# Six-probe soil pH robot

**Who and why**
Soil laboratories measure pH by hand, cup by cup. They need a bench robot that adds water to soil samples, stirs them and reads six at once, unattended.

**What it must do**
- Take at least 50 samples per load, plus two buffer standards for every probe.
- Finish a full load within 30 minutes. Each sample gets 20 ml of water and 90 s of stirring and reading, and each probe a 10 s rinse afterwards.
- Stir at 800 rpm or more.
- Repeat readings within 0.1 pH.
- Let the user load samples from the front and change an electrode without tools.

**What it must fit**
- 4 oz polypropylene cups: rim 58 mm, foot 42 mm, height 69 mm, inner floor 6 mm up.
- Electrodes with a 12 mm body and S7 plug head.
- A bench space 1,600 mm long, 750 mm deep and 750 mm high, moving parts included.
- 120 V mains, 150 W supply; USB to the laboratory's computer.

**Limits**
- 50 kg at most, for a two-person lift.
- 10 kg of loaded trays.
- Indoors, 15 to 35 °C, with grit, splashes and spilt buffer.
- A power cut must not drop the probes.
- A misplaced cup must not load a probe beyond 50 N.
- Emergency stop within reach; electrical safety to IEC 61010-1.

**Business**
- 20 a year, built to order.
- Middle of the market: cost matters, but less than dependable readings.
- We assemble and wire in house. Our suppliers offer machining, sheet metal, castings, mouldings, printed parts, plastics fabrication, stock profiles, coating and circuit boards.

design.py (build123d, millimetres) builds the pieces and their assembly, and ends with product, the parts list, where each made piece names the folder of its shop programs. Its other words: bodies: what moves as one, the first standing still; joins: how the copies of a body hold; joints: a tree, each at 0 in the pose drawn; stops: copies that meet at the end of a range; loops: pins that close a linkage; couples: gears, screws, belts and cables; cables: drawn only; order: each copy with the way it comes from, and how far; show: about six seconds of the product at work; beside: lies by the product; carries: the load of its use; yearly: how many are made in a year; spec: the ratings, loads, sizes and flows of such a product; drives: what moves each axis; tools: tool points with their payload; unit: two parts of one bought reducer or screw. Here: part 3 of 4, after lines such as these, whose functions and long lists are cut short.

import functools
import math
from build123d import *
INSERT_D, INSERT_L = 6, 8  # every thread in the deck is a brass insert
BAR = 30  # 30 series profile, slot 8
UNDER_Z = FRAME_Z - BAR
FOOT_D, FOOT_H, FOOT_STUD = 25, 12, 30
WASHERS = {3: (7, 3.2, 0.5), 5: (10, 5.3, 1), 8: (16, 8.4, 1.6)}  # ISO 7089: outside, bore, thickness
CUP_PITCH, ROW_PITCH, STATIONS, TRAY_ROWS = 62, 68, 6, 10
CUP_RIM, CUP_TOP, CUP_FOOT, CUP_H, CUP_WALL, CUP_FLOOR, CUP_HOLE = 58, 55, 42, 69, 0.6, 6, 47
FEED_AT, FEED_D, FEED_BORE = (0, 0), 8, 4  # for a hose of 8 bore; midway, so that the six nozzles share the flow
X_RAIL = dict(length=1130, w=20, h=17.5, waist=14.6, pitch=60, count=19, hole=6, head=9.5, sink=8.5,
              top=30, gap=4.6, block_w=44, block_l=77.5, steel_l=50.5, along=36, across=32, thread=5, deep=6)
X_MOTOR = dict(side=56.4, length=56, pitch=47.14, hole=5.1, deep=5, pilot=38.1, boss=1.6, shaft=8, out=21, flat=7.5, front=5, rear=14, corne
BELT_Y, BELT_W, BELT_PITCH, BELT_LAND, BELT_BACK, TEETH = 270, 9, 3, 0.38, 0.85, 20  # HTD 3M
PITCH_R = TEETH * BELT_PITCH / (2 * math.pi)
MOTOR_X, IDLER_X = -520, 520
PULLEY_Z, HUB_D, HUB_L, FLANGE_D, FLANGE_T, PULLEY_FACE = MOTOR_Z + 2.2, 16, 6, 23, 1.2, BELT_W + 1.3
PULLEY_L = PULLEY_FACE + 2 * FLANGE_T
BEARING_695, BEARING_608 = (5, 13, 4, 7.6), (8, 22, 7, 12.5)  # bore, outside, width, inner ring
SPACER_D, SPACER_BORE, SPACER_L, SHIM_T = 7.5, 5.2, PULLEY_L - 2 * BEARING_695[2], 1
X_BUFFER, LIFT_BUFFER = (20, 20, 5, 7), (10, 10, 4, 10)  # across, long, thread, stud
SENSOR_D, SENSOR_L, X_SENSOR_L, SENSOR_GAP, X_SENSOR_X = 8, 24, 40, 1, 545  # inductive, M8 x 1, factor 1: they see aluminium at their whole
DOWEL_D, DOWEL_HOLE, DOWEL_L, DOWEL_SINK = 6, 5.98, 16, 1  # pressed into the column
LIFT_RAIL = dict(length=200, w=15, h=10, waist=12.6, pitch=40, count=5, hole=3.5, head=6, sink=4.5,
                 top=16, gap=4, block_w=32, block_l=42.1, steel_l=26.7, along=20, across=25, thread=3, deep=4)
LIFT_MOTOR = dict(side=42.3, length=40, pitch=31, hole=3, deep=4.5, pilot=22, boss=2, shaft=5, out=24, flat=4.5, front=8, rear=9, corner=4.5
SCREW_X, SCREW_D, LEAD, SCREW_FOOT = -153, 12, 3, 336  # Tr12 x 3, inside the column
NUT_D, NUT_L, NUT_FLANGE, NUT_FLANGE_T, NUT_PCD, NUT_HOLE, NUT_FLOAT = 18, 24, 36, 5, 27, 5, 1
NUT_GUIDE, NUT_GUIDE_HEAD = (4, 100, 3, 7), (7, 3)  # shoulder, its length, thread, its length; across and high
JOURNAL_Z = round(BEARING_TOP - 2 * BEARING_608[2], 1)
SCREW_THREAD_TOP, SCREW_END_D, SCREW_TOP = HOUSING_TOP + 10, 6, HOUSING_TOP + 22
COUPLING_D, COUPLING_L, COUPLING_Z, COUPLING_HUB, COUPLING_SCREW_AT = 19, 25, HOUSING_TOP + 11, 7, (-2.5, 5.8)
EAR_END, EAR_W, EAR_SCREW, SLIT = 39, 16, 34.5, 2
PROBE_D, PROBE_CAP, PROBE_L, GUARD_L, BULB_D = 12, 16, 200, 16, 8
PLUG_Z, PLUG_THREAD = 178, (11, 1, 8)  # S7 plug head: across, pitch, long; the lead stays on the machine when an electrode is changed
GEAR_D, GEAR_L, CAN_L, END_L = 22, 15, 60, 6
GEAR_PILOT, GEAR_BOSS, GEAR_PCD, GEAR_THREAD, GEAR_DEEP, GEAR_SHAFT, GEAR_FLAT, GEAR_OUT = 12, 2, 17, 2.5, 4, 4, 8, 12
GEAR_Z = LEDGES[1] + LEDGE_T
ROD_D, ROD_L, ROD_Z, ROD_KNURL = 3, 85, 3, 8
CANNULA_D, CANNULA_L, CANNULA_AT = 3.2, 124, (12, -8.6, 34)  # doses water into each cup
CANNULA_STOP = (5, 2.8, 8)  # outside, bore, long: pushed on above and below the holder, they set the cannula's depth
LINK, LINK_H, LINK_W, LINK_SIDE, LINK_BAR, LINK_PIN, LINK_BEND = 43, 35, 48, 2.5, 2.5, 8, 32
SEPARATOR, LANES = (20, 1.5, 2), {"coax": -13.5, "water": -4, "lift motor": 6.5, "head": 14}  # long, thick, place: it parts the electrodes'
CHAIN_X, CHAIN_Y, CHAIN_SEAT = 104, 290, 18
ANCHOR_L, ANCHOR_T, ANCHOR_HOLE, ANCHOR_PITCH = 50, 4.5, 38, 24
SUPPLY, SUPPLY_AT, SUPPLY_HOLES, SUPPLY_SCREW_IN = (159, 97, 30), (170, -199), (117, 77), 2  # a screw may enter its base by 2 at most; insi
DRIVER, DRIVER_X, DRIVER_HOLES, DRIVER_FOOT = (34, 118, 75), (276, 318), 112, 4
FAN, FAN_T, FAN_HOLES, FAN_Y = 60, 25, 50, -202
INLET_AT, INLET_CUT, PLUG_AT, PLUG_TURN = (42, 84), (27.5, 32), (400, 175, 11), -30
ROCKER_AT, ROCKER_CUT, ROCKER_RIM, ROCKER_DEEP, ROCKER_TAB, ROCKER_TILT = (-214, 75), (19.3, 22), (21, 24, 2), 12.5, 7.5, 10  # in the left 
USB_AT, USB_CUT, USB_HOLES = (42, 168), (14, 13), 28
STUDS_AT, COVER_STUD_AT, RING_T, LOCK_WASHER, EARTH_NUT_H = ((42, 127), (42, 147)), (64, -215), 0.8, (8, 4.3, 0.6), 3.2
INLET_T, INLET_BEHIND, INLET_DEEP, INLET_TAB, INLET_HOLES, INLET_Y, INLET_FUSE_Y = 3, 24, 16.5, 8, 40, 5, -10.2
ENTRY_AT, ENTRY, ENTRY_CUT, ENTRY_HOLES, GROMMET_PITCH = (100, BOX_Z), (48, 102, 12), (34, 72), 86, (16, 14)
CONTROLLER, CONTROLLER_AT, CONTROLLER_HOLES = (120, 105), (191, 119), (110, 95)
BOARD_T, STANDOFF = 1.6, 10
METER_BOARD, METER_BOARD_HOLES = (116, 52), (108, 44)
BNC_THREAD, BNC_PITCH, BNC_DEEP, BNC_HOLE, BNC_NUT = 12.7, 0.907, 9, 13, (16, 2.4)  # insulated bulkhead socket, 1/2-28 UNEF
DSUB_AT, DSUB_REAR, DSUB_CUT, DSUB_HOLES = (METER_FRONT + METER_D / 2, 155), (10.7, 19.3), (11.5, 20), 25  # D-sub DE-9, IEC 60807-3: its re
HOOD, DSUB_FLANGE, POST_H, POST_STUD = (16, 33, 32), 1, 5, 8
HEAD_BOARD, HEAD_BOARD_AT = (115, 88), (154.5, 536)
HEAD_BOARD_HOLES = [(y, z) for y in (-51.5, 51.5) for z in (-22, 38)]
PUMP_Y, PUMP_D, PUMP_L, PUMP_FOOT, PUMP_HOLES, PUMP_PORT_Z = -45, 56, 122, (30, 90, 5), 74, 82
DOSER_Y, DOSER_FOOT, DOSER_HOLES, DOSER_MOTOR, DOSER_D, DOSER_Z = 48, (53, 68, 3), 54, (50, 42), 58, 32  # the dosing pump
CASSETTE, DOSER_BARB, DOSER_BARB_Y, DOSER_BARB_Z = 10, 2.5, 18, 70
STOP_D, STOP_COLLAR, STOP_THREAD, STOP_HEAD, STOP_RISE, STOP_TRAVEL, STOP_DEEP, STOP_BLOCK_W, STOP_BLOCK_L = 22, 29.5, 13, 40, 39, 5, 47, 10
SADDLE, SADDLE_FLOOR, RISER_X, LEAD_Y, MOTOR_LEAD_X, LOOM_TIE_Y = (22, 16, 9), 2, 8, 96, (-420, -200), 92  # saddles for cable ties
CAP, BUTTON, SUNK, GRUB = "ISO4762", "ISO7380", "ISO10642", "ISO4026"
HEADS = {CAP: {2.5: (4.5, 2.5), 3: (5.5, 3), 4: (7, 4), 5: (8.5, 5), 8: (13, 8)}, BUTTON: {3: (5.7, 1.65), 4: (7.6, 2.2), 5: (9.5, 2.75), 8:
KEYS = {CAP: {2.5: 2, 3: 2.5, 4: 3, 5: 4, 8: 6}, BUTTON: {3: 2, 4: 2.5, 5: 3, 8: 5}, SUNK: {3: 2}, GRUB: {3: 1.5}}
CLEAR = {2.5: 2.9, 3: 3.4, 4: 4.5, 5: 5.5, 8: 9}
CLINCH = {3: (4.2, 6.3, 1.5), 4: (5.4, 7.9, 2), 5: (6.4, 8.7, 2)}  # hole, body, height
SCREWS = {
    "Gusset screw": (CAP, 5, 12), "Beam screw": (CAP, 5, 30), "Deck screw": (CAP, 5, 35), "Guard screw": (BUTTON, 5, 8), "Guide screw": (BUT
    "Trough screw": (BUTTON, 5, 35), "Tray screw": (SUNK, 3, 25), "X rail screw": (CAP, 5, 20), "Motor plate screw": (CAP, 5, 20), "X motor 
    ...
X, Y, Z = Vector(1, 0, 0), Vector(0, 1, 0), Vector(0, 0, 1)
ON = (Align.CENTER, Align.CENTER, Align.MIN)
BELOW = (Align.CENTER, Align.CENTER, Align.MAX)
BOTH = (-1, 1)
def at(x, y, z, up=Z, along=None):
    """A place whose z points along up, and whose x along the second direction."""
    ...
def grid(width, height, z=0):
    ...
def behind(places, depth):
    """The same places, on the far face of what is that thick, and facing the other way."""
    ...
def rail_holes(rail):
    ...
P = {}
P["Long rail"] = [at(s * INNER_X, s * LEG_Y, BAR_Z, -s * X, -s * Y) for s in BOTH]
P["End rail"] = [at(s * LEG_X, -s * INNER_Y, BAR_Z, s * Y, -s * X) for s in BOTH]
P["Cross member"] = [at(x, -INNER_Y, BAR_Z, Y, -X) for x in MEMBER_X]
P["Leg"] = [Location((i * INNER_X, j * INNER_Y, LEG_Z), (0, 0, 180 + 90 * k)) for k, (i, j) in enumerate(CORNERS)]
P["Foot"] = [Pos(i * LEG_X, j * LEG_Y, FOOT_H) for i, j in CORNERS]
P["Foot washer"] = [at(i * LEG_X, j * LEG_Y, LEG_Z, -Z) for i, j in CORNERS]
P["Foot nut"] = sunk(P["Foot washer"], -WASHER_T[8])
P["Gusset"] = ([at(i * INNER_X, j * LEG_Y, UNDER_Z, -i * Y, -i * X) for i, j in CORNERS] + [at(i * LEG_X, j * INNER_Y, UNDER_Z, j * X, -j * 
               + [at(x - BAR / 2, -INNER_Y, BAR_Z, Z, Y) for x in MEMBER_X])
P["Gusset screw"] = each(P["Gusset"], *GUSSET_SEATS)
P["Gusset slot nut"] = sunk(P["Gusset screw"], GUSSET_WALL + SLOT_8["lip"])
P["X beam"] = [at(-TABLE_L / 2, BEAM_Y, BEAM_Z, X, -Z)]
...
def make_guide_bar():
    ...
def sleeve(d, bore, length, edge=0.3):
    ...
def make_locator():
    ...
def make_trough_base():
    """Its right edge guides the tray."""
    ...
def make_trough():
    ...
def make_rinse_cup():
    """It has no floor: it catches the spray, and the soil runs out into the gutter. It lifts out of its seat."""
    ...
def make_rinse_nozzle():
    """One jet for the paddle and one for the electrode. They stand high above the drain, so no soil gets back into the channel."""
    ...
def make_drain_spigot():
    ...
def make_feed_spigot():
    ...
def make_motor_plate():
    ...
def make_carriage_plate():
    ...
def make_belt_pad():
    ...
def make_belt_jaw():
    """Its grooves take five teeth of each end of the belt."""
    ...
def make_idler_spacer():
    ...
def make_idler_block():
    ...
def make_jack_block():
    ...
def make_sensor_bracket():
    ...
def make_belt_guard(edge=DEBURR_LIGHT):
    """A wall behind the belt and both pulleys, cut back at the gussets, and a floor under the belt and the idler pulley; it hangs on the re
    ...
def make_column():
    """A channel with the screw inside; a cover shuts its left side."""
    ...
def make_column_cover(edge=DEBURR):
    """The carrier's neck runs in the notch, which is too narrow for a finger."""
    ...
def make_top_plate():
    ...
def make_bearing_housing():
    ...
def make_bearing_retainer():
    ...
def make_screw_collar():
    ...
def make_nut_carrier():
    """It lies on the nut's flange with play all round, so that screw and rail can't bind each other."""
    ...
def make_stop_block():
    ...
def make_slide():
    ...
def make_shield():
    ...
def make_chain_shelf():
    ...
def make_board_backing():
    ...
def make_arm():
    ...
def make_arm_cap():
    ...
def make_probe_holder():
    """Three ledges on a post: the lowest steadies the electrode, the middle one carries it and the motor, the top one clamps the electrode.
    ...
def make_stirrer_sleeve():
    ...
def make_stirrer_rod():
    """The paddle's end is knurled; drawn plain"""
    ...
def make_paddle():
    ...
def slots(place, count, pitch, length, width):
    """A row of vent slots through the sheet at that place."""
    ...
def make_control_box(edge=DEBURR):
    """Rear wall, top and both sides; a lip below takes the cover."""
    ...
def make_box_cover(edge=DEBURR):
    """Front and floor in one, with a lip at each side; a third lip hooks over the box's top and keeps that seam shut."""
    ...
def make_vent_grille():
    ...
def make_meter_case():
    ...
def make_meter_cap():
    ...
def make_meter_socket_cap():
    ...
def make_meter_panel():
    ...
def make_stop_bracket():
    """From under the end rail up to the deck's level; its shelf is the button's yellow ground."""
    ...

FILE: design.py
def board(size, holes):
    with BuildPart() as laminate:
        with BuildSketch():
            Rectangle(*size)
            with Locations(*holes):
                Circle(1.6, mode=Mode.SUBTRACT)
        extrude(amount=BOARD_T)
    return laminate.part


def make_controller_board():
    return board(CONTROLLER, grid(*CONTROLLER_HOLES))


def make_meter_board():
    return board(METER_BOARD, grid(*METER_BOARD_HOLES))


def make_head_board():
    return board(HEAD_BOARD, HEAD_BOARD_HOLES)


# ================================================================ bought parts, to their catalogue sizes
@functools.cache
def make_screw(standard, d, length):
    wide, high = HEADS[standard][d] if standard != GRUB else (d, 0)
    with BuildPart() as screw:
        Cylinder(d / 2, length, align=BELOW)
        if standard == CAP:
            revolve(turned((0, 0), (wide / 2, 0), (wide / 2, 0.9 * high), (wide / 2 - 0.1 * high, high), (0, high)), Axis.Z)
        elif standard == BUTTON:
            revolve(turned((0, 0), (wide / 2, 0), (wide / 2, 0.15 * high), (0.45 * wide, 0.45 * high), (0.35 * wide, 0.8 * high), (0.23 * wide, high), (0, high)), Axis.Z)
        elif standard == SUNK:
            Cone(d / 2, wide / 2, high, align=BELOW)
        with BuildSketch(Plane.XY.offset(high if standard in (CAP, BUTTON) else 0)):
            RegularPolygon(KEYS[standard][d] / 2, 6, major_radius=False)
        extrude(amount=-0.4 * d, mode=Mode.SUBTRACT)
    return screw.part


def make_nut(d, across, high):
    with BuildPart() as nut:
        with BuildSketch():
            RegularPolygon(across / 2, 6, major_radius=False)
            Circle(d / 2, mode=Mode.SUBTRACT)
        extrude(amount=high)
    return nut.part


HAMMER_8, HAMMER_10 = (16, 7.8, 4.2, 1.8, 1.6), (19.5, 9.8, 6, 2.5, 2.5)  # long, wide, thick, bevel, neck


@functools.cache
def make_hammer_nut(long, wide, thick, bevel, neck):
    """The spring leaf that keeps it in its place in the slot is left out"""
    with BuildPart() as nut:
        with BuildSketch(Plane.YZ):
            add(outline((-long / 2, 0), (-long / 2, bevel - thick), (bevel - long / 2, -thick), (long / 2 - bevel, -thick), (long / 2, bevel - thick), (long / 2, 0)))
        extrude(amount=wide / 2, both=True)
        for size, amount, mode in ((long, -thick, Mode.INTERSECT), (wide, neck, Mode.ADD)):
            with BuildSketch() as plan:
                Rectangle(wide, size)
                fillet([v for v in plan.vertices() if v.X * v.Y > 0], 0.45 * wide)
            extrude(amount=amount, mode=mode)
        Cylinder(2.5, 4 * thick, mode=Mode.SUBTRACT)
    return nut.part


def make_clinch_nut(d):
    hole, body, high = CLINCH[d]
    with BuildPart() as nut:
        revolve(turned((d / 2, -0.9), (hole / 2, -0.9), (hole / 2, 0), (body / 2, 0), (body / 2, high), (d / 2, high)), Axis.Z)
    return nut.part


def make_insert(d, length):
    with BuildPart() as insert:
        revolve(turned((d / 2, 0), (d / 2 + 0.5, 0), (d / 2 + 0.5, -length), (d / 2, -length)), Axis.Z)
    return insert.part


def make_rod(d, low, high):
    with BuildPart() as rod:
        with Locations((0, 0, low)):
            Cylinder(d / 2, high - low, align=ON)
    return rod.part


def make_foot():
    with BuildPart() as foot:
        revolve(turned((0, -FOOT_H), (FOOT_D / 2, -FOOT_H), (FOOT_D / 2, 3 - FOOT_H), (6, -5), (0, -5)), Axis.Z)
        with BuildSketch():
            RegularPolygon(6, 6, major_radius=False)
        extrude(amount=-6)
        Cylinder(4, FOOT_STUD, align=ON)
    return foot.part


def make_cup():
    foot, top, floor = CUP_FOOT / 2, CUP_TOP / 2, CUP_FOOT / 2 + (CUP_TOP - CUP_FOOT) / 2 * CUP_FLOOR / CUP_H - CUP_WALL
    with BuildPart() as cup:
        revolve(turned((0, CUP_FLOOR), (floor, CUP_FLOOR), (top - CUP_WALL, CUP_H), (CUP_RIM / 2, CUP_H), (CUP_RIM / 2, CUP_H - 2), (top, CUP_H - 2), (foot, 0),
                       (foot - 2 * CUP_WALL, 0), (foot - 2 * CUP_WALL, CUP_FLOOR - CUP_WALL), (0, CUP_FLOOR - CUP_WALL)), Axis.Z)
    return cup.part


def rail_bar(rail, length, play):
    w, n, h = rail["w"] / 2 + play, rail["waist"] / 2 + play, rail["h"]
    half = [(w, -play), (w, 0.45 * h), (n, 0.58 * h), (n, 0.68 * h), (w, 0.8 * h), (w, 0.95 * h + play), (w - 0.05 * h, h + play)]
    with BuildPart() as bar:
        with BuildSketch(Plane.YZ):
            add(outline(*half, *[(-y, z) for y, z in half[::-1]]))
        extrude(amount=length / 2, both=True)
    return bar.part


def make_rail(rail):
    with BuildPart() as bar:
        add(rail_bar(rail, rail["length"], 0))
        drill(rail_holes(rail), rail["hole"], rail["h"])
        drill(rail_holes(rail), rail["head"], -rail["sink"])
    return bar.part


def make_rail_block(rail):
    high = rail["top"] - rail["gap"]
    with BuildPart() as block:
        with Locations((0, 0, rail["gap"])):
            Box(rail["steel_l"], rail["block_w"], high, align=ON)
            Box(rail["block_l"], 0.97 * rail["block_w"], 0.95 * high, align=ON)  # end caps with wipers
        add(rail_bar(rail, rail["block_l"], 0.15), mode=Mode.SUBTRACT)
        drill(grid(rail["along"], rail["across"], rail["top"]), rail["thread"], rail["deep"])
    return block.part

def motor_slice(motor, top, tall):
    with BuildPart() as body:
        with Locations((0, 0, top)):
            Box(motor["side"], motor["side"], tall, align=BELOW)
        chamfer(body.edges().filter_by(Axis.Z), motor["corner"])
        if motor["room"]:
            with BuildSketch(Plane.XY.offset(top)):
                with PolarLocations(motor["pitch"] / math.sqrt(2) + 10, 4, 45):
                    SlotCenterToCenter(20, 2 * motor["room"])
            extrude(amount=-tall, mode=Mode.SUBTRACT)
    return body.part


def make_motor_caps(motor):
    with BuildPart() as caps:
        add(motor_slice({**motor, "room": 0}, 0, motor["front"]))
        Cylinder(motor["pilot"] / 2, motor["boss"], align=ON)
        drill([Pos(0, 0, motor["boss"])], motor["shaft"] + 0.2, motor["boss"] + motor["front"] - 1)
        drill(grid(motor["pitch"], motor["pitch"]), motor["hole"], motor["deep"])
        add(motor_slice(motor, motor["rear"] - motor["length"], motor["rear"]))
    return caps.part


def make_motor_stator(motor):
    return motor_slice(motor, -motor["front"], motor["length"] - motor["front"] - motor["rear"])


def make_motor_shaft(motor):
    with BuildPart() as shaft:
        add(make_rod(motor["shaft"], 1.2 - motor["front"], motor["out"]))
        with Locations((0, motor["flat"] - motor["shaft"] / 2, motor["out"])):
            Box(motor["shaft"], 2, 15, align=(Align.CENTER, Align.MIN, Align.MAX), mode=Mode.SUBTRACT)
    return shaft.part


def toothed_wheel():
    tip = PITCH_R - BELT_LAND
    with BuildPart() as wheel:
        with BuildSketch(Plane.XY.offset(FLANGE_T)):
            Circle(tip)
            with PolarLocations(tip, TEETH):
                SlotOverall(2.5, 1.9, mode=Mode.SUBTRACT)
        extrude(amount=PULLEY_FACE)
        with Locations((0, 0, 0), (0, 0, PULLEY_L - FLANGE_T)):
            Cylinder(FLANGE_D / 2, FLANGE_T, align=ON)
    return wheel.part


def make_drive_pulley():
    with BuildPart() as pulley:
        add(toothed_wheel())
        with Locations((0, 0, PULLEY_L)):
            Cylinder(HUB_D / 2, HUB_L, align=ON)
        drill([Pos()], X_MOTOR["shaft"], -HUB_L - PULLEY_L)
        drill([at(0, 0, HUB_Z, way) for way in (X, Y)], 3, -HUB_D)
    return pulley.part


def make_idler_pulley():
    with BuildPart() as pulley:
        add(toothed_wheel())
        drill([Pos()], BEARING_695[1] - 2, -PULLEY_L)
        drill([at(0, 0, 0, -Z), Pos(0, 0, PULLEY_L)], BEARING_695[1] - 0.01, BEARING_695[2])
    return pulley.part


def make_belt():
    with BuildPart() as belt:
        with BuildSketch():  # an open length whose ends meet in the jaw; drawn endless, without teeth and standing still
            with Locations(((IDLER_X - MOTOR_X) / 2, 0)):
                SlotCenterToCenter(IDLER_X - MOTOR_X, 2 * (PITCH_R + BELT_BACK))
                SlotCenterToCenter(IDLER_X - MOTOR_X, 2 * (PITCH_R - BELT_LAND), mode=Mode.SUBTRACT)
        extrude(amount=BELT_W / 2, both=True)
    return belt.part


def make_inner_ring(bearing):
    return sleeve(bearing[3], bearing[0], bearing[2], 0)


def make_outer_ring(bearing):
    return sleeve(bearing[1], bearing[3] + 0.55, bearing[2], 0.3)


def make_buffer(d, long, thread, stud):
    with BuildPart() as buffer:
        Cylinder(d / 2, long, align=ON)
        Cylinder(thread / 2, stud, align=BELOW)
    return buffer.part


def make_lead_screw():
    """Its thread is drawn plain"""
    with BuildPart() as screw:
        Cylinder(SCREW_D / 2, JOURNAL_Z - SCREW_FOOT, align=BELOW)
        Cylinder(BEARING_608[0] / 2, SCREW_THREAD_TOP - JOURNAL_Z, align=ON)
        Cylinder(SCREW_END_D / 2, SCREW_TOP - JOURNAL_Z, align=ON)
    return screw.part


def make_lift_nut():
    with BuildPart() as nut:
        Cylinder(NUT_FLANGE / 2, NUT_FLANGE_T, align=BELOW)
        Cylinder(NUT_D / 2, NUT_L - NUT_FLANGE_T, align=ON)
        Cylinder(SCREW_D / 2 + 0.05, 2 * NUT_L, mode=Mode.SUBTRACT)
        drill(NUT_HOLES, NUT_HOLE, NUT_FLANGE_T)
    return nut.part


def make_nut_guide():
    """A long shoulder screw, which keeps the nut from turning."""
    (d, long, thread, stud), (head, high) = NUT_GUIDE, NUT_GUIDE_HEAD
    with BuildPart() as guide:
        revolve(turned((0, -stud), (thread / 2, -stud), (thread / 2, 0), (d / 2, 0), (d / 2, long), (head / 2, long), (head / 2, long + high), (0, long + high)), Axis.Z)
        with BuildSketch(Plane.XY.offset(long + high)):
            RegularPolygon(1.25, 6, major_radius=False)
        extrude(amount=-2, mode=Mode.SUBTRACT)
    return guide.part


def make_coupling():
    with BuildPart() as coupling:
        add(sleeve(COUPLING_D, LIFT_MOTOR["shaft"], COUPLING_L, 0.5))
        drill([Pos()], SCREW_END_D, -COUPLING_L / 2)
        with Locations(*[Location((0, 0, COUPLING_HUB + k * (COUPLING_L - 2 * COUPLING_HUB) / 4), (0, 0, 90 + 180 * k)) for k in range(5)]):  # the flexing beams
            Box(COUPLING_D, COUPLING_D, 0.6, align=(Align.MIN, Align.CENTER, Align.CENTER), mode=Mode.SUBTRACT)
        with Locations((0, 0, 0), (0, 0, COUPLING_L - COUPLING_HUB)):  # each hub is slit, and drawn shut on its shaft
            Box(1, COUPLING_D, COUPLING_HUB, align=(Align.CENTER, Align.MIN, Align.MIN), mode=Mode.SUBTRACT)
        drill(COUPLING_SCREWS, 2.5, COUPLING_D)
        drill(COUPLING_SCREWS, 2.8, 2.5)
        drill(COUPLING_SCREWS, 4.8, -COUPLING_D)
    return coupling.part


def make_electrode():
    with BuildPart() as probe:
        revolve(turned((PROBE_D / 2 - 1.2, 0), (PROBE_D / 2, 0), (PROBE_D / 2, GEAR_Z), (PROBE_CAP / 2, GEAR_Z), (PROBE_CAP / 2, PLUG_Z), (0, PLUG_Z), (0, GUARD_L), (PROBE_D / 2 - 1.2, GUARD_L)), Axis.Z)
        add(make_rod(PLUG_THREAD[0], PLUG_Z, PLUG_Z + PLUG_THREAD[2]))
        with Locations(Location((0, 0, 4), (0, 0, 30))):  # windows in the bulb's guard
            Box(5, 2 * PROBE_D, 7, align=ON, mode=Mode.SUBTRACT)
    return probe.part


def make_electrode_plug():
    high = PROBE_L - PLUG_Z
    with BuildPart() as cap:
        revolve(turned((0, 0), (PROBE_CAP / 2 - 0.5, 0), (PROBE_CAP / 2, 0.5), (PROBE_CAP / 2, high - 8), (PROBE_CAP / 2 - 3, high), (0, high)), Axis.Z)
        drill([Pos()], PLUG_THREAD[0], -PLUG_THREAD[2] - 2)
    return cap.part


def make_bulb():
    with BuildPart() as bulb:
        with Locations((0, 0, BULB_D / 2 + 2)):
            Sphere(BULB_D / 2)
            Cylinder(BULB_D / 2 - 1, GUARD_L - BULB_D / 2 - 2, align=ON)
    return bulb.part


GEAR_HOLES = [Rot(0, 0, 90 * k) * at(0, GEAR_PCD / 2, 0, -Z) for k in range(4)]


def make_stirrer_motor():
    r = GEAR_D / 2
    with BuildPart() as motor:
        revolve(turned((0, -GEAR_BOSS), (GEAR_PILOT / 2, -GEAR_BOSS), (GEAR_PILOT / 2, 0), (r, 0), (r, GEAR_L), (r - 0.5, GEAR_L), (r - 0.5, GEAR_L + CAN_L), (0, GEAR_L + CAN_L)), Axis.Z)
        drill([Pos(0, 0, 10)], GEAR_SHAFT + 0.1, 10 + GEAR_BOSS)
        drill(GEAR_HOLES, GEAR_THREAD, GEAR_DEEP)
    return motor.part


def make_stirrer_motor_end():
    return make_rod(GEAR_D - 1, GEAR_L + CAN_L, GEAR_L + CAN_L + END_L)


def make_stirrer_motor_shaft():
    with BuildPart() as shaft:
        add(make_rod(GEAR_SHAFT, -GEAR_OUT, 9.8))
        with Locations((0, -ROD_D / 2, -GEAR_OUT)):
            Box(GEAR_SHAFT, 2, GEAR_FLAT, align=(Align.CENTER, Align.MAX, Align.MIN), mode=Mode.SUBTRACT)
    return shaft.part


def make_thumb_screw():
    with BuildPart() as screw:
        with BuildSketch():
            Circle(4.5)
            with PolarLocations(4.7, 14):
                Circle(0.55, mode=Mode.SUBTRACT)
        extrude(amount=6)
        Cylinder(1.5, EAR_W, align=BELOW)
    return screw.part


def cheeks(x0, x1, pin, outer):
    """Both side plates of a chain link from x0 to x1, ending in a disc round the pin: the outer pair has the holes, the inner pair the pins."""
    y = LINK_W / 2 - (LINK_SIDE if outer else 2 * LINK_SIDE + 0.3)
    with BuildPart() as pair:
        with BuildSketch(Plane.XZ.offset(y)):
            with Locations(((x0 + x1) / 2, 0)):
                Rectangle(x1 - x0, LINK_H)
            with Locations((pin, 0)):
                Circle(LINK_H / 2 - (0 if outer else LINK_BAR + 0.5))
                if outer:
                    Circle(LINK_PIN / 2 + 0.1, mode=Mode.SUBTRACT)
        extrude(amount=LINK_SIDE)
        if not outer:
            with Locations(at(pin, -LINK_W / 2, 0, Y)):
                Cylinder(LINK_PIN / 2, LINK_W / 2 - y, align=ON)
        mirror(about=Plane.XZ)
    return pair.part


def make_chain_link():
    step, inside = LINK_H / 2 + 1, LINK_W - 4 * LINK_SIDE - 0.6
    with BuildPart() as link:
        add(cheeks(6, LINK - 15, 0, False))
        add(cheeks(step, LINK - 1, LINK, True))
        with Locations(*[((step + LINK - 15) / 2, s * (LINK_W + inside) / 4, 0) for s in BOTH]):
            Box(LINK - 15 - step, (LINK_W - inside) / 2, LINK_H)
        for z, gap in ((-1, 1), (1, 6)):  # the lid on the outside of the bend, and the shorter bar on its inside
            with Locations((LINK / 2, 0, z * (LINK_H - LINK_BAR) / 2)):
                Box(LINK - 2 * gap, LINK_W - 2 * LINK_SIDE - 0.6, LINK_BAR)
        with Locations((LINK / 2, SEPARATOR[2], 0)):
            Box(*SEPARATOR[:2], LINK_H)
    return link.part


def chain_bracket(way):
    """The end of the chain: way -1 is fixed to the deck, way 1 rides with the column."""
    with BuildPart() as end:
        add(cheeks(-ANCHOR_L, -1, 0, True) if way < 0 else cheeks(6, ANCHOR_L, 0, False))
        with Locations((way * (ANCHOR_L + 20) / 2, 0, way * (CHAIN_SEAT - ANCHOR_T / 2))):
            Box(ANCHOR_L - 20, LINK_W, ANCHOR_T)
        with Locations(*[(way * ANCHOR_HOLE, s * ANCHOR_PITCH / 2, 0) for s in BOTH]):
            Cylinder(CLEAR[5] / 2, 2 * CHAIN_SEAT, mode=Mode.SUBTRACT)
    return end.part


def make_power_supply():
    long, wide, high = SUPPLY
    with BuildPart() as supply:
        Box(*SUPPLY, align=ON)
        with Locations((long / 2 - 8.5, 0, high)):  # the step with the seven terminals
            Box(17, wide, 14, align=BELOW, mode=Mode.SUBTRACT)
        with Locations((long / 2 - 8.5, 0, high - 14)):
            with GridLocations(1, 9.5, 1, 8):
                Box(14, 1.5, 8, align=ON)
        extrude(slots(Pos(-8, 0, high), 9, 9, 110, 4), -1, mode=Mode.SUBTRACT)
        drill(behind(grid(*SUPPLY_HOLES), 0), 3, SUPPLY_SCREW_IN + 1)
    return supply.part


def make_driver():
    wide, long, high = DRIVER
    with BuildPart() as driver:
        Box(wide, long, DRIVER_FOOT, align=ON)
        Box(wide, long - 14, high, align=ON)
        with Locations((wide / 2, 0, (high + DRIVER_FOOT) / 2)):  # cooling fins
            with GridLocations(1, 9, 1, 11):
                Box(14, 5, high - DRIVER_FOOT, mode=Mode.SUBTRACT)
        drill([Pos(0, s * DRIVER_HOLES / 2, DRIVER_FOOT) for s in BOTH], CLEAR[3], DRIVER_FOOT)
    return driver.part


def make_driver_terminals():
    with BuildPart() as plugs:
        with Locations((-6, -26, DRIVER[2]), (-6, 26, DRIVER[2])):
            Box(12, 32, 10, align=ON)
    return plugs.part


def make_fan():
    with BuildPart() as fan:
        with BuildSketch():
            RectangleRounded(FAN, FAN, 4)
            Circle(FAN / 2 - 1.5, mode=Mode.SUBTRACT)
            Circle(13)
            with Locations(*grid(FAN_HOLES, FAN_HOLES)):
                Circle(2.15, mode=Mode.SUBTRACT)
        extrude(amount=FAN_T)
        with Locations(*[Rot(0, 0, 360 / 7 * k) * Location((20.5, 0, FAN_T / 2), (45, 0, 0)) for k in range(7)]):
            Box(17, 15, 1)
    return fan.part


INLET_WELL = ((-12.3, -8.3), (12.3, -8.3), (12.3, 3.3), (7.3, 8.3), (-7.3, 8.3), (-12.3, 3.3))  # IEC 60320 C14
INLET_PINS = [(x, INLET_Y + y) for x, y in ((-7, -2), (7, -2), (0, 2))]
ROCKER_TABS = [(x, y) for x in (0, 7) for y in (-5.5, 5.5)]


def make_inlet():
    with BuildPart() as inlet:
        with BuildSketch():
            RectangleRounded(31, 36, 2)
            with GridLocations(INLET_HOLES, 1, 2, 1):
                Circle(5)
            make_hull()
        extrude(amount=INLET_T)
        with BuildSketch():
            RectangleRounded(INLET_CUT[0] - 0.4, INLET_CUT[1] - 0.4, 2.3)
        extrude(amount=-INLET_BEHIND)
        extrude(Pos(0, INLET_Y, INLET_T) * outline(*INLET_WELL), -INLET_DEEP, mode=Mode.SUBTRACT)
        with Locations(*[(x, y, INLET_T - INLET_DEEP - 0.5) for x, y in INLET_PINS]):
            Box(2, 4, INLET_DEEP - 1, align=ON)
        with Locations(*[(x, y, -INLET_BEHIND) for x, y in INLET_PINS]):
            Box(0.8, 4.8, 2 * INLET_TAB)
        with Locations(*[(s * INLET_HOLES / 2, 0, INLET_T) for s in BOTH]):
            CounterSinkHole(CLEAR[3] / 2, 3.2)
        with BuildSketch(Plane.XY.offset(INLET_T)):  # the fuse's drawer
            with Locations((0, INLET_FUSE_Y)):
                Rectangle(24, 8)
                Rectangle(23, 7, mode=Mode.SUBTRACT)
            with Locations((0, INLET_FUSE_Y + 3)):
                Rectangle(7, 2)
        extrude(amount=-1.5, mode=Mode.SUBTRACT)
    return inlet.part


def make_mains_switch():
    long, wide = (size - 0.4 for size in ROCKER_CUT)
    with BuildPart() as housing:
        with BuildSketch():
            RectangleRounded(*ROCKER_RIM[:2], 1)
        extrude(amount=ROCKER_RIM[2])
        Box(long, wide, ROCKER_DEEP, align=BELOW)
        with BuildSketch(Plane.XZ):  # the wedges that snap behind the wall
            add(outline((long / 2 - 0.05, -0.8), (long / 2 - 0.05, -8), (long / 2 + 0.7, -2.9)))
            mirror(about=Plane.YZ)
        extrude(amount=4.8, both=True)
        with Locations((0, 0, -4.6)):
            Box(long - 2, wide - 1.4, ROCKER_DEEP, align=ON, mode=Mode.SUBTRACT)
        with Locations((0, 0, ROCKER_RIM[2] / 2)):
            Cylinder(0.65, wide - 0.5, rotation=(90, 0, 0), mode=Mode.SUBTRACT)
        with Locations(*[(x, y, -ROCKER_DEEP) for x, y in ROCKER_TABS]):
            Box(0.8, 4.8, ROCKER_TAB, align=BELOW)
    return housing.part


def make_rocker():
    r, wide = ROCKER_CUT[0] / 2 - 1.35, ROCKER_CUT[1] - 2
    with BuildPart() as level:
        with BuildSketch(Plane.XZ):
            Circle(r)
            add(outline((0, 1.3), (-r, 2.76), (-r, -2), (r, -2), (r, 2.76)), mode=Mode.INTERSECT)
        extrude(amount=wide / 2, both=True)
        Cylinder(0.6, wide + 1.1, rotation=(90, 0, 0))
    with BuildPart() as rocker:  # it stands at off
        with Locations(ROCKER_PIVOT):
            add(level.part)
    return rocker.part


def make_cord_connector():
    with BuildPart() as plug:
        extrude(Pos(0, INLET_Y, INLET_T) * outline(*INLET_WELL), -INLET_DEEP)
        with Locations((0, INLET_Y, INLET_T)):
            Box(28, 19, 32, align=ON)
            Cylinder(6, 48, align=ON)
        with Locations(*[(x, y, INLET_T) for x, y in INLET_PINS]):
            Box(2, 4, INLET_DEEP, align=BELOW, mode=Mode.SUBTRACT)
    return plug.part


def make_mains_plug():
    with BuildPart() as plug:
        Box(34, 28, 22)
        fillet(plug.edges().filter_by(Axis.X), 6)
        with Locations((-24, 0, 0)):
            Cylinder(6, 16, rotation=(0, 90, 0))
        with Locations((24, -6.35, 3), (24, 6.35, 3), (24, 0, -6)):
            Box(16, 1.5, 5)
    return plug.part


USB_SEATS = [at(s * USB_HOLES / 2, 0, 0, -Z) for s in BOTH]


def make_usb_socket():
    with BuildPart() as socket:
        Box(36, 15, 8, align=ON)
        Box(17, 15, 26, align=ON)
        Box(8.5, 7.8, 9, align=ON, mode=Mode.SUBTRACT)
        drill(USB_SEATS, 3, 8)
    return socket.part


def make_ring_terminal(stud):
    with BuildPart() as ring:
        with BuildSketch():
            Circle(stud / 2 + 2.3)
            Rectangle(16, 4, align=(Align.MIN, Align.CENTER))
            Circle(stud / 2 + 0.15, mode=Mode.SUBTRACT)
        extrude(amount=RING_T)
        with Locations((13, 0, 0)):
            Box(8, 4, 4, align=ON)
    return ring.part


def make_cable_entry():
    with BuildPart() as entry:
        with BuildSketch():
            RectangleRounded(*ENTRY[:2], 5)
        extrude(amount=ENTRY[2])
        for name, place in GROMMETS.items():
            drill([place], LEADS[name] + 0.2, -ENTRY[2])
        drill([Pos(0, s * ENTRY_HOLES / 2, 0) for s in BOTH], CLEAR[4], -ENTRY[2])
    return entry.part


def make_cable_saddle():
    with BuildPart() as saddle:
        with BuildSketch():
            RectangleRounded(*SADDLE[:2], 3)
        extrude(amount=SADDLE[2])
        with Locations((0, 0, SADDLE[2] - 4)):  # the tie's tunnel
            Box(SADDLE[0], 8, 2.2, align=ON, mode=Mode.SUBTRACT)
        drill([Pos(0, 0, SADDLE_FLOOR)], 10.5, -SADDLE[2])
        drill([Pos()], CLEAR[5], -SADDLE_FLOOR)
    return saddle.part


def make_bnc_socket():
    with BuildPart() as socket:
        revolve(turned((0, -12), (1, -12), (1, -BNC_DEEP), (BNC_THREAD / 2, -BNC_DEEP), (BNC_THREAD / 2, 0), (8, 0), (8, 2), (4.8, 2), (4.8, 14), (0, 14)), Axis.Z)
    return socket.part


def make_bnc_plug():
    with BuildPart() as plug:
        revolve(turned((0, 14), (4.8, 14), (4.8, 4), (7.2, 4), (7.2, 18), (4, 20), (3, 36), (0, 36)), Axis.Z)
    return plug.part


DSUB_SHELL = (8, 16, 7)


def make_link_socket():
    with BuildPart() as socket:
        Box(12.5, 31, DSUB_FLANGE, align=ON)
        Box(*DSUB_SHELL, align=ON)
        with BuildSketch():
            RectangleRounded(*DSUB_REAR, 2.6)
        extrude(amount=-10)
        drill([Pos(0, s * DSUB_HOLES / 2, 0) for s in BOTH], CLEAR[3], -DSUB_FLANGE)
    return socket.part


def make_link_post():
    with BuildPart() as post:
        with BuildSketch():
            RegularPolygon(2.4, 6, major_radius=False)
        extrude(amount=POST_H)
        Cylinder(1.5, POST_STUD, align=BELOW)
        drill([Pos(0, 0, POST_H)], 3, POST_H - 0.4)
    return post.part


def make_link_plug():
    with BuildPart() as plug:
        with BuildSketch(Plane.XY.offset(DSUB_FLANGE + POST_H)):
            RectangleRounded(*HOOD[:2], 3)
        extrude(amount=HOOD[2] - DSUB_FLANGE - POST_H)
        with Locations((0, 0, DSUB_FLANGE)):
            Box(DSUB_SHELL[0] + 1.6, DSUB_SHELL[1] + 1.6, POST_H, align=ON)
        Box(*DSUB_SHELL, align=ON, mode=Mode.SUBTRACT)
        with Locations((0, 0, HOOD[2])):
            Cone(8, 5, 14, align=ON)
        drill([Pos(0, s * DSUB_HOLES / 2, HOOD[2]) for s in BOTH], CLEAR[3], HOOD[2])
    return plug.part


def make_pump():
    with BuildPart() as pump:
        Box(*PUMP_FOOT, align=ON)
        revolve(turned((0, 0), (PUMP_D / 2 - 4, 0), (PUMP_D / 2 - 4, 78), (PUMP_D / 2, 82), (PUMP_D / 2, PUMP_L - 3), (PUMP_D / 2 - 3, PUMP_L), (0, PUMP_L)), Axis.Z)
        with Locations(*[at(0, s * 13, UNDER_Z - PUMP_PORT_Z, X) for s in BOTH]):
            Cylinder(FEED_D / 2, PUMP_D / 2 + 16, align=ON)
        drill([Pos(0, s * PUMP_HOLES / 2, 0) for s in BOTH], CLEAR[5], -PUMP_FOOT[2])
    return pump.part


DOSER_HEAD_X = DOSER_FOOT[0] - BAR / 2 + 1
DOSER_BARBS = {s: [Pos(DOSER_HEAD_X + 4 + (k + 0.5) * CASSETTE, s * DOSER_BARB_Y, DOSER_BARB_Z) for k in range(STATIONS)] for s in BOTH}  # in, out


def make_dosing_pump():
    """One rotor under six cassettes: each cup has a tube of its own, and the motor's steps measure the dose. At rest the rollers shut every line."""
    long, side = DOSER_MOTOR
    with BuildPart() as pump:
        with Locations((DOSER_HEAD_X, 0, 0)):
            Box(*DOSER_FOOT, align=(Align.MAX, Align.CENTER, Align.MIN))
            Box(DOSER_FOOT[2], DOSER_D, DOSER_Z + DOSER_D / 2, align=(Align.MAX, Align.CENTER, Align.MIN))
        with Locations(at(DOSER_HEAD_X, 0, DOSER_Z, X)):
            Box(side, side, long + DOSER_FOOT[2], align=BELOW)
            Cylinder(DOSER_D / 2 - 6, STATIONS * CASSETTE + 8, align=ON)
        with Locations(*[at(barb.position.X, 0, DOSER_Z, X) for barb in DOSER_BARBS[1]]):
            Cylinder(DOSER_D / 2, CASSETTE - 1)
        with Locations(*DOSER_BARBS[-1], *DOSER_BARBS[1]):
            Cylinder(DOSER_BARB / 2, DOSER_BARB_Z - DOSER_Z, align=BELOW)
        drill([Pos(0, s * DOSER_HOLES / 2, 0) for s in BOTH], CLEAR[5], -DOSER_FOOT[2])
    return pump.part


def make_stop_button():
    with BuildPart() as body:
        Cylinder(STOP_COLLAR / 2, 11, align=ON)
        fillet(body.edges().group_by(Axis.Z)[-1], 1.2)
        Cylinder(STOP_D / 2, STOP_THREAD, align=BELOW)
        drill([Pos(0, 0, 11)], 0.82 * STOP_D + 0.3, STOP_TRAVEL + 1)
    return body.part


def make_stop_button_head():
    with BuildPart() as head:
        with Locations((0, 0, STOP_RISE)):
            Cylinder(STOP_HEAD / 2, 19, align=BELOW)
        fillet(head.edges().group_by(Axis.Z)[-1], 9.5)
        fillet(head.edges().group_by(Axis.Z)[0], 1.5)
        add(make_rod(0.82 * STOP_D, 10.2, STOP_RISE - 2))
        with BuildSketch(Plane.XY.offset(STOP_RISE)):  # arrows that show the way to turn
            for a in (0, 120, 240):
                SlotArc(CenterArc((0, 0), 7.6, a, 60), 1.4)
                with Locations(Rot(0, 0, a) * Location((7.6, 0, 0), (0, 0, 30))):
                    RegularPolygon(2.8, 3)
        extrude(amount=-0.7, mode=Mode.SUBTRACT)
    return head.part


def make_stop_button_nut():
    with BuildPart() as nut:
        with BuildSketch(Plane.XY.offset(-2)):
            Circle(14.5)
            with PolarLocations(14.5, 12):
                Circle(1.45, mode=Mode.SUBTRACT)
            Circle(STOP_D / 2, mode=Mode.SUBTRACT)
        extrude(amount=-6)
    return nut.part


def make_stop_contacts():
    blocks = [s * STOP_BLOCK_W / 2 for s in BOTH]
    with BuildPart() as contacts:
        with BuildSketch(Plane.XY.offset(-STOP_THREAD)):
            RectangleRounded(STOP_COLLAR, STOP_COLLAR, 2)
        extrude(amount=-6)
        with Locations(*[(x, 0, -STOP_DEEP) for x in blocks]):
            Box(STOP_BLOCK_W - 0.3, STOP_BLOCK_L, STOP_DEEP - STOP_THREAD - 6, align=ON)
        with Locations(*[(x, s * STOP_BLOCK_L / 2, 8 - STOP_DEEP) for x in blocks for s in BOTH]):  # the wires go in at the blocks' ends
            Box(4.5, 12, 4.5, mode=Mode.SUBTRACT)
        with Locations(*[(x, s * (STOP_BLOCK_L / 2 - 5), -STOP_DEEP) for x in blocks for s in BOTH]):  # sunk terminal screws
            Cylinder(3.25, 6, mode=Mode.SUBTRACT)
            with Locations((0, 0, 1)):
                Cylinder(2.75, 2.4, align=ON)
                Box(5.5, 1, 1.6, mode=Mode.SUBTRACT)
    return contacts.part

def copies(name, piece=None):
    """All copies of a piece; screws and slot nuts follow from their names."""
    if piece is None:
        piece = make_screw(*SCREWS[name]) if name in SCREWS else make_hammer_nut(*SLOT_NUTS[name])
    return [place * piece for place in P[name]]


SLOT_NUTS = {**{f"{name} slot nut": HAMMER_8 for name in ("Gusset", "Idler", "Buffer", "Guard", "Box", "Meter", "Pump", "Dosing pump", "Stop", "Saddle")},
             **{f"{name} slot nut": HAMMER_10 for name in ("Beam", "X rail", "Motor plate", "Sensor", "Holder", "Beam saddle")}}

if __name__ == "__main__":
    assembly = Compound(children=[
        *copies("Long rail", make_long_rail()),  # Long rail
        *copies("End rail", make_end_rail()),  # End rail
        *copies("Cross member", make_cross_member()),  # Cross member
        *copies("Leg", make_leg()),  # Leg
        *copies("Foot", make_foot()),  # Foot
        *copies("Foot washer", sleeve(*WASHERS[8], 0)),  # Foot washer
        *copies("Foot nut", make_nut(8, 13, 6.8)),  # Foot nut
        *copies("Gusset", make_gusset()),  # Gusset
        *copies("Gusset screw"),  # Gusset screw
        *copies("Gusset slot nut"),  # Gusset slot nut
        *copies("X beam", make_x_beam()),  # X beam
        *copies("Beam screw"),  # Beam screw
        *copies("Beam slot nut"),  # Beam slot nut
        *copies("Deck", make_deck()),  # Deck
        *copies("Long strip", make_long_strip()),  # Long strip
        *copies("End strip", make_end_strip()),  # End strip
        *copies("Member strip", make_member_strip()),  # Member strip
        *copies("Kerb", make_kerb()),  # Kerb
        *copies("Deck insert", make_insert(5, INSERT_L)),  # Deck insert
        *copies("Deck screw"),  # Deck screw
        *copies("Tray base", make_tray_base()),  # Tray base
        *copies("Tray top", make_tray_top()),  # Tray top
        *copies("Tray side", make_tray_side()),  # Tray side
        *copies("Tray back", make_tray_back()),  # Tray back
        *copies("Tray end", make_tray_end()),  # Tray end
        *copies("Tray screw"),  # Tray screw
        *copies("Standards rack", make_standards_rack()),  # Standards rack
        *copies("Sample cup", make_cup()),  # Sample cup
        *copies("Standard cup", make_cup()),  # Standard cup
        *copies("Guide bar", make_guide_bar()),  # Guide bar
        *copies("Guide washer", sleeve(*WASHERS[5], 0)),  # Guide washer
        *copies("Trough washer", sleeve(*WASHERS[5], 0)),  # Trough washer
        *copies("Holder washer", sleeve(*WASHERS[5], 0)),  # Holder washer
        *copies("Supply washer", sleeve(*WASHERS[3], 0)),  # Supply washer
        *copies("Guide screw"),  # Guide screw
        *copies("Locator", make_locator()),  # Locator
        *copies("Locator screw"),  # Locator screw
        *copies("Trough base", make_trough_base()),  # Trough base
        *copies("Trough", make_trough()),  # Trough
        *copies("Trough screw"),  # Trough screw
        *copies("Rinse cup", make_rinse_cup()),  # Rinse cup
        *copies("Rinse nozzle", make_rinse_nozzle()),  # Rinse nozzle
        *copies("Drain spigot", make_drain_spigot()),  # Drain spigot
        *copies("Feed spigot", make_feed_spigot()),  # Feed spigot
        *copies("X rail", make_rail(X_RAIL)),  # X rail
        *copies("X rail screw"),  # X rail screw
        *copies("X rail slot nut"),  # X rail slot nut
        *copies("X rail block", make_rail_block(X_RAIL)),  # X rail block
        *copies("Carriage plate", make_carriage_plate()),  # Carriage plate
        *copies("Carriage screw"),  # Carriage screw
        *copies("Motor plate", make_motor_plate()),  # Motor plate
        *copies("Motor plate screw"),  # Motor plate screw
        *copies("Motor plate slot nut"),  # Motor plate slot nut
        *copies("X motor", make_motor_caps(X_MOTOR)),  # X motor
        *copies("X motor stator", make_motor_stator(X_MOTOR)),  # X motor stator
        *copies("X motor shaft", make_motor_shaft(X_MOTOR)),  # X motor shaft
        *copies("X motor screw"),  # X motor screw
        *copies("Drive pulley", make_drive_pulley()),  # Drive pulley
        *copies("Pulley set screw"),  # Pulley set screw
        *copies("X belt", make_belt()),  # X belt
        *copies("Belt pad", make_belt_pad()),  # Belt pad
        *copies("Belt jaw", make_belt_jaw()),  # Belt jaw
        *copies("Belt clamp screw"),  # Belt clamp screw
        *copies("Idler pulley", make_idler_pulley()),  # Idler pulley
        *copies("Idler bearing inner ring", make_inner_ring(BEARING_695)),  # Idler bearing inner ring
        *copies("Idler bearing outer ring", make_outer_ring(BEARING_695)),  # Idler bearing outer ring
        *copies("Idler spacer", make_idler_spacer()),  # Idler spacer
        *copies("Idler shim", sleeve(SPACER_D, 5.1, SHIM_T, 0)),  # Idler shim
        *copies("Idler axle screw"),  # Idler axle screw
        *copies("Idler block", make_idler_block()),  # Idler block
        *copies("Idler block screw"),  # Idler block screw
        *copies("Jack block", make_jack_block()),  # Jack block
        *copies("Jack block screw"),  # Jack block screw
        *copies("Jack screw"),  # Jack screw
        *copies("Idler slot nut"),  # Idler slot nut
        *copies("X buffer", make_buffer(*X_BUFFER)),  # X buffer
        *copies("Buffer slot nut"),  # Buffer slot nut
        *copies("Belt guard", make_belt_guard()),  # Belt guard
        *copies("Guard screw"),  # Guard screw
        *copies("Guard slot nut"),  # Guard slot nut
        *copies("Sensor bracket", make_sensor_bracket()),  # Sensor bracket
        *copies("Sensor bracket screw"),  # Sensor bracket screw
        *copies("Sensor slot nut"),  # Sensor slot nut
        *copies("X home switch", make_rod(SENSOR_D, 0, X_SENSOR_L)),  # X home switch
        *copies("X limit switch", make_rod(SENSOR_D, 0, X_SENSOR_L)),  # X limit switch
        *copies("Lift home switch", make_rod(SENSOR_D, 0, SENSOR_L)),  # Lift home switch
        *copies("Lift limit switch", make_rod(SENSOR_D, 0, SENSOR_L)),  # Lift limit switch
        *copies("Switch nut", make_nut(8, 13, 4)),  # Switch nut
        *copies("Column", make_column()),  # Column
        *copies("Column screw"),  # Column screw
        *copies("Lift rail", make_rail(LIFT_RAIL)),  # Lift rail
        *copies("Column dowel", make_rod(DOWEL_D, 0, DOWEL_L)),  # Column dowel
        *copies("Lift rail screw"),  # Lift rail screw
        *copies("Lift rail block", make_rail_block(LIFT_RAIL)),  # Lift rail block
        *copies("Slide", make_slide()),  # Slide
        *copies("Slide screw"),  # Slide screw
        *copies("Shield", make_shield()),  # Shield
        *copies("Shield screw"),  # Shield screw
        *copies("Column cover", make_column_cover()),  # Column cover
        *copies("Column cover screw"),  # Column cover screw
        *copies("Nut carrier", make_nut_carrier()),  # Nut carrier
        *copies("Lift nut", make_lift_nut()),  # Lift nut
        *copies("Carrier screw"),  # Carrier screw
        *copies("Nut guide", make_nut_guide()),  # Nut guide
        *copies("Lead screw", make_lead_screw()),  # Lead screw
        *copies("Bearing housing", make_bearing_housing()),  # Bearing housing
        *copies("Housing screw"),  # Housing screw
        *copies("Screw bearing inner ring", make_inner_ring(BEARING_608)),  # Screw bearing inner ring
        *copies("Screw bearing outer ring", make_outer_ring(BEARING_608)),  # Screw bearing outer ring
        *copies("Bearing retainer", make_bearing_retainer()),  # Bearing retainer
        *copies("Screw collar", make_screw_collar()),  # Screw collar
        *copies("Retainer screw"),  # Retainer screw
        *copies("Screw lock nut", make_nut(8, 13, 4)),  # Screw lock nut
        *copies("Shaft coupling", make_coupling()),  # Shaft coupling
        *copies("Coupling screw"),  # Coupling screw
        *copies("Top plate", make_top_plate()),  # Top plate
        *copies("Top plate screw"),  # Top plate screw
        *copies("Lift motor", make_motor_caps(LIFT_MOTOR)),  # Lift motor
        *copies("Lift motor stator", make_motor_stator(LIFT_MOTOR)),  # Lift motor stator
        *copies("Lift motor shaft", make_motor_shaft(LIFT_MOTOR)),  # Lift motor shaft
        *copies("Lift motor screw"),  # Lift motor screw
        *copies("Stop block", make_stop_block()),  # Stop block
        *copies("Stop block screw"),  # Stop block screw
        *copies("Lift buffer", make_buffer(*LIFT_BUFFER)),  # Lift buffer
        *copies("Buffer lock nut", make_nut(4, 7, 3.2)),  # Buffer lock nut
        *copies("Arm", make_arm()),  # Arm
        *copies("Arm screw"),  # Arm screw
        *copies("Arm cap", make_arm_cap()),  # Arm cap
        *copies("Arm cap screw"),  # Arm cap screw
        *copies("Probe holder", make_probe_holder()),  # Probe holder
        *copies("Paddle", make_paddle()),  # Paddle
        *copies("Holder screw"),  # Holder screw
        *copies("Holder slot nut"),  # Holder slot nut
        *copies("Electrode", make_electrode()),  # Electrode
        *copies("Electrode bulb", make_bulb()),  # Electrode bulb
        *copies("Electrode plug", make_electrode_plug()),  # Electrode plug
        *copies("Thumb screw", make_thumb_screw()),  # Thumb screw
        *copies("Clamp insert", make_insert(3, 4)),  # Clamp insert
        *copies("Stirrer motor", make_stirrer_motor()),  # Stirrer motor
        *copies("Stirrer motor end", make_stirrer_motor_end()),  # Stirrer motor end
        *copies("Stirrer motor shaft", make_stirrer_motor_shaft()),  # Stirrer motor shaft
        *copies("Stirrer motor screw"),  # Stirrer motor screw
        *copies("Stirrer sleeve", make_stirrer_sleeve()),  # Stirrer sleeve
        *copies("Sleeve screw"),  # Sleeve screw
        *copies("Stirrer rod", make_stirrer_rod()),  # Stirrer rod
        *copies("Cannula", sleeve(CANNULA_D, CANNULA_D / 2, CANNULA_L, 0)),  # Cannula
        *copies("Cannula stop", sleeve(*CANNULA_STOP, 0)),  # Cannula stop
        *copies("Chain link", make_chain_link()),  # Chain link
        *copies("Chain anchor", chain_bracket(-1)),  # Chain anchor
        *copies("Chain end", chain_bracket(1)),  # Chain end
        *copies("Chain screw"),  # Chain screw
        *copies("Chain end screw"),  # Chain end screw
        *copies("Chain shelf", make_chain_shelf()),  # Chain shelf
        *copies("Shelf screw"),  # Shelf screw
        *copies("Shelf clinch nut", make_clinch_nut(5)),  # Shelf clinch nut
        *copies("Board backing", make_board_backing()),  # Board backing
        *copies("Backing screw"),  # Backing screw
        *copies("Head standoff", sleeve(CLINCH[3][0], 3, STANDOFF, 0)),  # Head standoff
        *copies("Head board", make_head_board()),  # Head board
        *copies("Head board screw"),  # Head board screw
        *copies("Control box", make_control_box()),  # Control box
        *copies("Box cover", make_box_cover()),  # Box cover
        *copies("Box screw"),  # Box screw
        *copies("Box slot nut"),  # Box slot nut
        *copies("Vent grille", make_vent_grille()),  # Vent grille
        *copies("Cover screw"),  # Cover screw
        *copies("Cover clinch nut", make_clinch_nut(4)),  # Cover clinch nut
        *copies("Power supply", make_power_supply()),  # Power supply
        *copies("Supply screw"),  # Supply screw
        *copies("Stepper driver", make_driver()),  # Stepper driver
        *copies("Driver screw"),  # Driver screw
        *copies("Fan", make_fan()),  # Fan
        *copies("Fan screw"),  # Fan screw
        *copies("Mains inlet", make_inlet()),  # Mains inlet
        *copies("Mains switch", make_mains_switch()),  # Mains switch
        *copies("Mains rocker", make_rocker()),  # Mains rocker
        *copies("Cord connector", make_cord_connector()),  # Cord connector
        *copies("Inlet screw"),  # Inlet screw
        *copies("Box clinch nut", make_clinch_nut(3)),  # Box clinch nut
        *copies("USB socket", make_usb_socket()),  # USB socket
        *copies("USB screw"),  # USB screw
        *copies("Earth stud", make_rod(4, 0, 12)),  # Earth stud
        *copies("Earth ring terminal", make_ring_terminal(4)),  # Earth ring terminal
        *copies("Frame ring terminal", make_ring_terminal(5)),  # Frame ring terminal
        *copies("Earth washer", sleeve(*LOCK_WASHER, 0)),  # Earth washer
        *copies("Earth nut", make_nut(4, 7, EARTH_NUT_H)),  # Earth nut
        *copies("Cable entry", make_cable_entry()),  # Cable entry
        *copies("Cable saddle", make_cable_saddle()),  # Cable saddle
        *copies("Saddle screw"),  # Saddle screw
        *copies("Saddle slot nut"),  # Saddle slot nut
        *copies("Beam saddle slot nut"),  # Beam saddle slot nut
        *copies("Entry screw"),  # Entry screw
        *copies("Entry clinch nut", make_clinch_nut(4)),  # Entry clinch nut
        *copies("Controller board", make_controller_board()),  # Controller board
        *copies("Controller standoff", sleeve(CLINCH[3][0], 3, STANDOFF, 0)),  # Controller standoff
        *copies("Controller screw"),  # Controller screw
        *copies("Mains plug", make_mains_plug()),  # Mains plug
        *copies("Meter case", make_meter_case()),  # Meter case
        *copies("Meter screw"),  # Meter screw
        *copies("Meter slot nut"),  # Meter slot nut
        *copies("Meter cap", make_meter_cap()),  # Meter cap
        *copies("Meter socket cap", make_meter_socket_cap()),  # Meter socket cap
        *copies("Meter cap screw"),  # Meter cap screw
        *copies("Meter panel", make_meter_panel()),  # Meter panel
        *copies("Panel screw"),  # Panel screw
        *copies("Meter standoff", sleeve(CLINCH[3][0], 3, STANDOFF, 0)),  # Meter standoff
        *copies("Meter board", make_meter_board()),  # Meter board
        *copies("Meter board screw"),  # Meter board screw
        *copies("BNC socket", make_bnc_socket()),  # BNC socket
        *copies("BNC nut", make_nut(BNC_THREAD, *BNC_NUT)),  # BNC nut
        *copies("BNC plug", make_bnc_plug()),  # BNC plug
        *copies("Link socket", make_link_socket()),  # Link socket
        *copies("Link post", make_link_post()),  # Link post
        *copies("Link plug", make_link_plug()),  # Link plug
        *copies("Link plug screw"),  # Link plug screw
        *copies("Rinse pump", make_pump()),  # Rinse pump
        *copies("Pump screw"),  # Pump screw
        *copies("Pump slot nut"),  # Pump slot nut
        *copies("Stop bracket", make_stop_bracket()),  # Stop bracket
        *copies("Dosing pump", make_dosing_pump()),  # Dosing pump
        *copies("Dosing pump screw"),  # Dosing pump screw
        *copies("Dosing pump slot nut"),  # Dosing pump slot nut
        *copies("Stop bracket screw"),  # Stop bracket screw
        *copies("Stop slot nut"),  # Stop slot nut
        *copies("Stop button", make_stop_button()),  # Stop button
        *copies("Stop button head", make_stop_button_head()),  # Stop button head
        *copies("Stop button nut", make_stop_button_nut()),  # Stop button nut
        *copies("Stop contacts", make_stop_contacts()),  # Stop contacts
        *copies("Driver terminals", make_driver_terminals()),  # Driver terminals
    ])


# ================================================================ the product
def named(*names):
    return [f"{name}-{k + 1}" for name in names for k in range(len(P[name]))]


def some(name, *numbers):
    return [f"{name}-{k}" for k in numbers]


def xyz(v):
    return [round(c, 4) for c in Vector(v)]


def axis_of(place):
    return place.z_axis.direction


def point(place, x=0, y=0, z=0):
    return (place * Pos(x, y, z)).position


def thread(male, d, pitch, place, depth):
    return {"male": male, "d": d, "pitch": pitch, "from": xyz(place.position), "to": xyz(point(place, z=-depth))}


PITCHES = {2.5: 0.45, 3: 0.5, 4: 0.7, 5: 0.8, 8: 1.25}


def tapped(places, d, depth):
    return [thread(False, d, PITCHES[d], p, depth) for p in places]


def made(material, finish, *names):
    return {name: {"folder": name.lower().replace(" ", "_"), "material": material, "finish": finish} for name in names}


def bought(what, material, finish, grams, threads=None, **more):
    return {"bought": what, "material": material, "finish": finish, "grams": grams, **({"threads": threads} if threads else {}), **more}


def rail_unit(name, rail, what, grams, block_grams):
    holes = tapped(grid(rail["along"], rail["across"], rail["top"]), rail["thread"], rail["deep"])
    return {name: bought(what, "bearing steel", "ground steel", grams), f"{name} block": bought(what, "bearing steel", "ground steel", block_grams, holes)}


def motor_unit(name, motor, what, grams):
    holes = None if motor["room"] else tapped(grid(motor["pitch"], motor["pitch"]), motor["hole"], motor["deep"])
    return {name: bought(what, "die-cast aluminium", "black paint", grams[0], holes), f"{name} stator": bought(what, "laminated steel", "black paint", grams[1]),
            f"{name} shaft": bought(what, "stainless steel 303", "ground steel", grams[2])}


def switch(length):
    return bought(f"inductive proximity switch M8 x {length}, factor 1, 2 mm, 24 V, NPN", "brass", "dark grey plastic", 8, [thread(True, SENSOR_D, 1, Pos(0, 0, length), length)])


SILVER, TAN, JET = "#d2d3d6 anodised aluminium", "#8f7d5c anodised aluminium", "#2a2a2c anodised aluminium"
BLACK, BROWN, BEIGE = "black plastic", "#4d3f2c plastic", "#a9a592 paint"
CHAIN = "cable chain, closed, 35 x 48, 43 mm links, R80, with separators, end brackets and their tie combs"
LEAD_SCREW = "lead screw Tr12 x 3, ends machined, with flanged bronze nut"
STIRRER = "planetary gear motor 22 mm, 12 V, 1000 rpm, 0.012 N m, 2 W, with suppression capacitors"
ELECTRODE = "combination pH electrode, epoxy body 12 mm, guarded glass bulb, S7 plug head"
STEPPER_DRIVER = "stepper driver 20 to 50 V, 4.2 A, microstepping, 118 x 75 x 34"
MAINS_SWITCH = "rectangular rocker switch 21 x 24, cut-out 19.2 x 22, 2-pole, 6 A"
STOP_BUTTON = "emergency stop button 22 mm, 40 mm head, twist release, 2 NC"
CUP = bought("sample cup 4 oz, polypropylene", "PP", "white plastic", 4, prop=True)

pieces = {
    **made("aluminium 6063-T6", SILVER, "Long rail", "End rail", "Cross member", "Leg", "Gusset", "X beam", "Arm", "Sensor bracket"),
    **made("aluminium 6063-T6", "#85868a paint", "Meter case"),
    **made("aluminium 6061-T6", SILVER, "Column", "Motor plate", "Carriage plate", "Belt pad", "Belt jaw", "Idler spacer", "Idler block", "Jack block", "Top plate",
           "Bearing housing", "Nut carrier", "Stop block", "Screw collar", "Stirrer sleeve"),
    **made("aluminium 6061-T6", TAN, "Slide"),
    **made("aluminium 6061-T6", JET, "Arm cap", "Meter cap", "Meter socket cap"),
    **made("aluminium 5052-H32", TAN, "Shield"),
    **made("aluminium 5052-H32", SILVER, "Bearing retainer", "Column cover", "Board backing"),
    **made("aluminium 5052-H32", "yellow paint", "Stop bracket"),
    **made("aluminium 5052-H32", "black paint", "Vent grille", "Chain shelf", "Belt guard"),
    **made("aluminium 5052-H32", BEIGE, "Control box", "Box cover"),
    **made("aluminium 5052-H32", "#857d5c paint", "Meter panel"),
    **made("acrylic", BLACK, "Deck", "Long strip", "End strip", "Member strip", "Kerb"),
    **made("acrylic", "clear", "Trough", "Trough base", "Rinse nozzle", "Drain spigot", "Feed spigot"),
    **made("acrylic", "white plastic", "Rinse cup"),
    **made("phenolic laminate", BROWN, "Tray base", "Tray top", "Tray side", "Tray back", "Tray end", "Standards rack"),
    **made("acetal (POM)", BLACK, "Guide bar", "Locator"),
    **made("PA12", "#e4e2cf plastic", "Paddle"),
    **made("PA12", BLACK, "Probe holder"),
    **made("stainless steel 316", "stainless steel", "Stirrer rod"),
    **made("FR4", "green plastic", "Controller board", "Meter board"),
    **made("FR4", "#b89c74 plastic", "Head board"),
    **{name: {"bought": f"{standard} M{d}x{length}", "finish": "stainless steel"} for name, (standard, d, length) in SCREWS.items()},

    **{name: {"bought": "{} M{}x{}".format(*SCREWS[name]), "finish": "blackened steel"} for name in ("Lift rail screw", "Slide screw")},  # of class 12.9
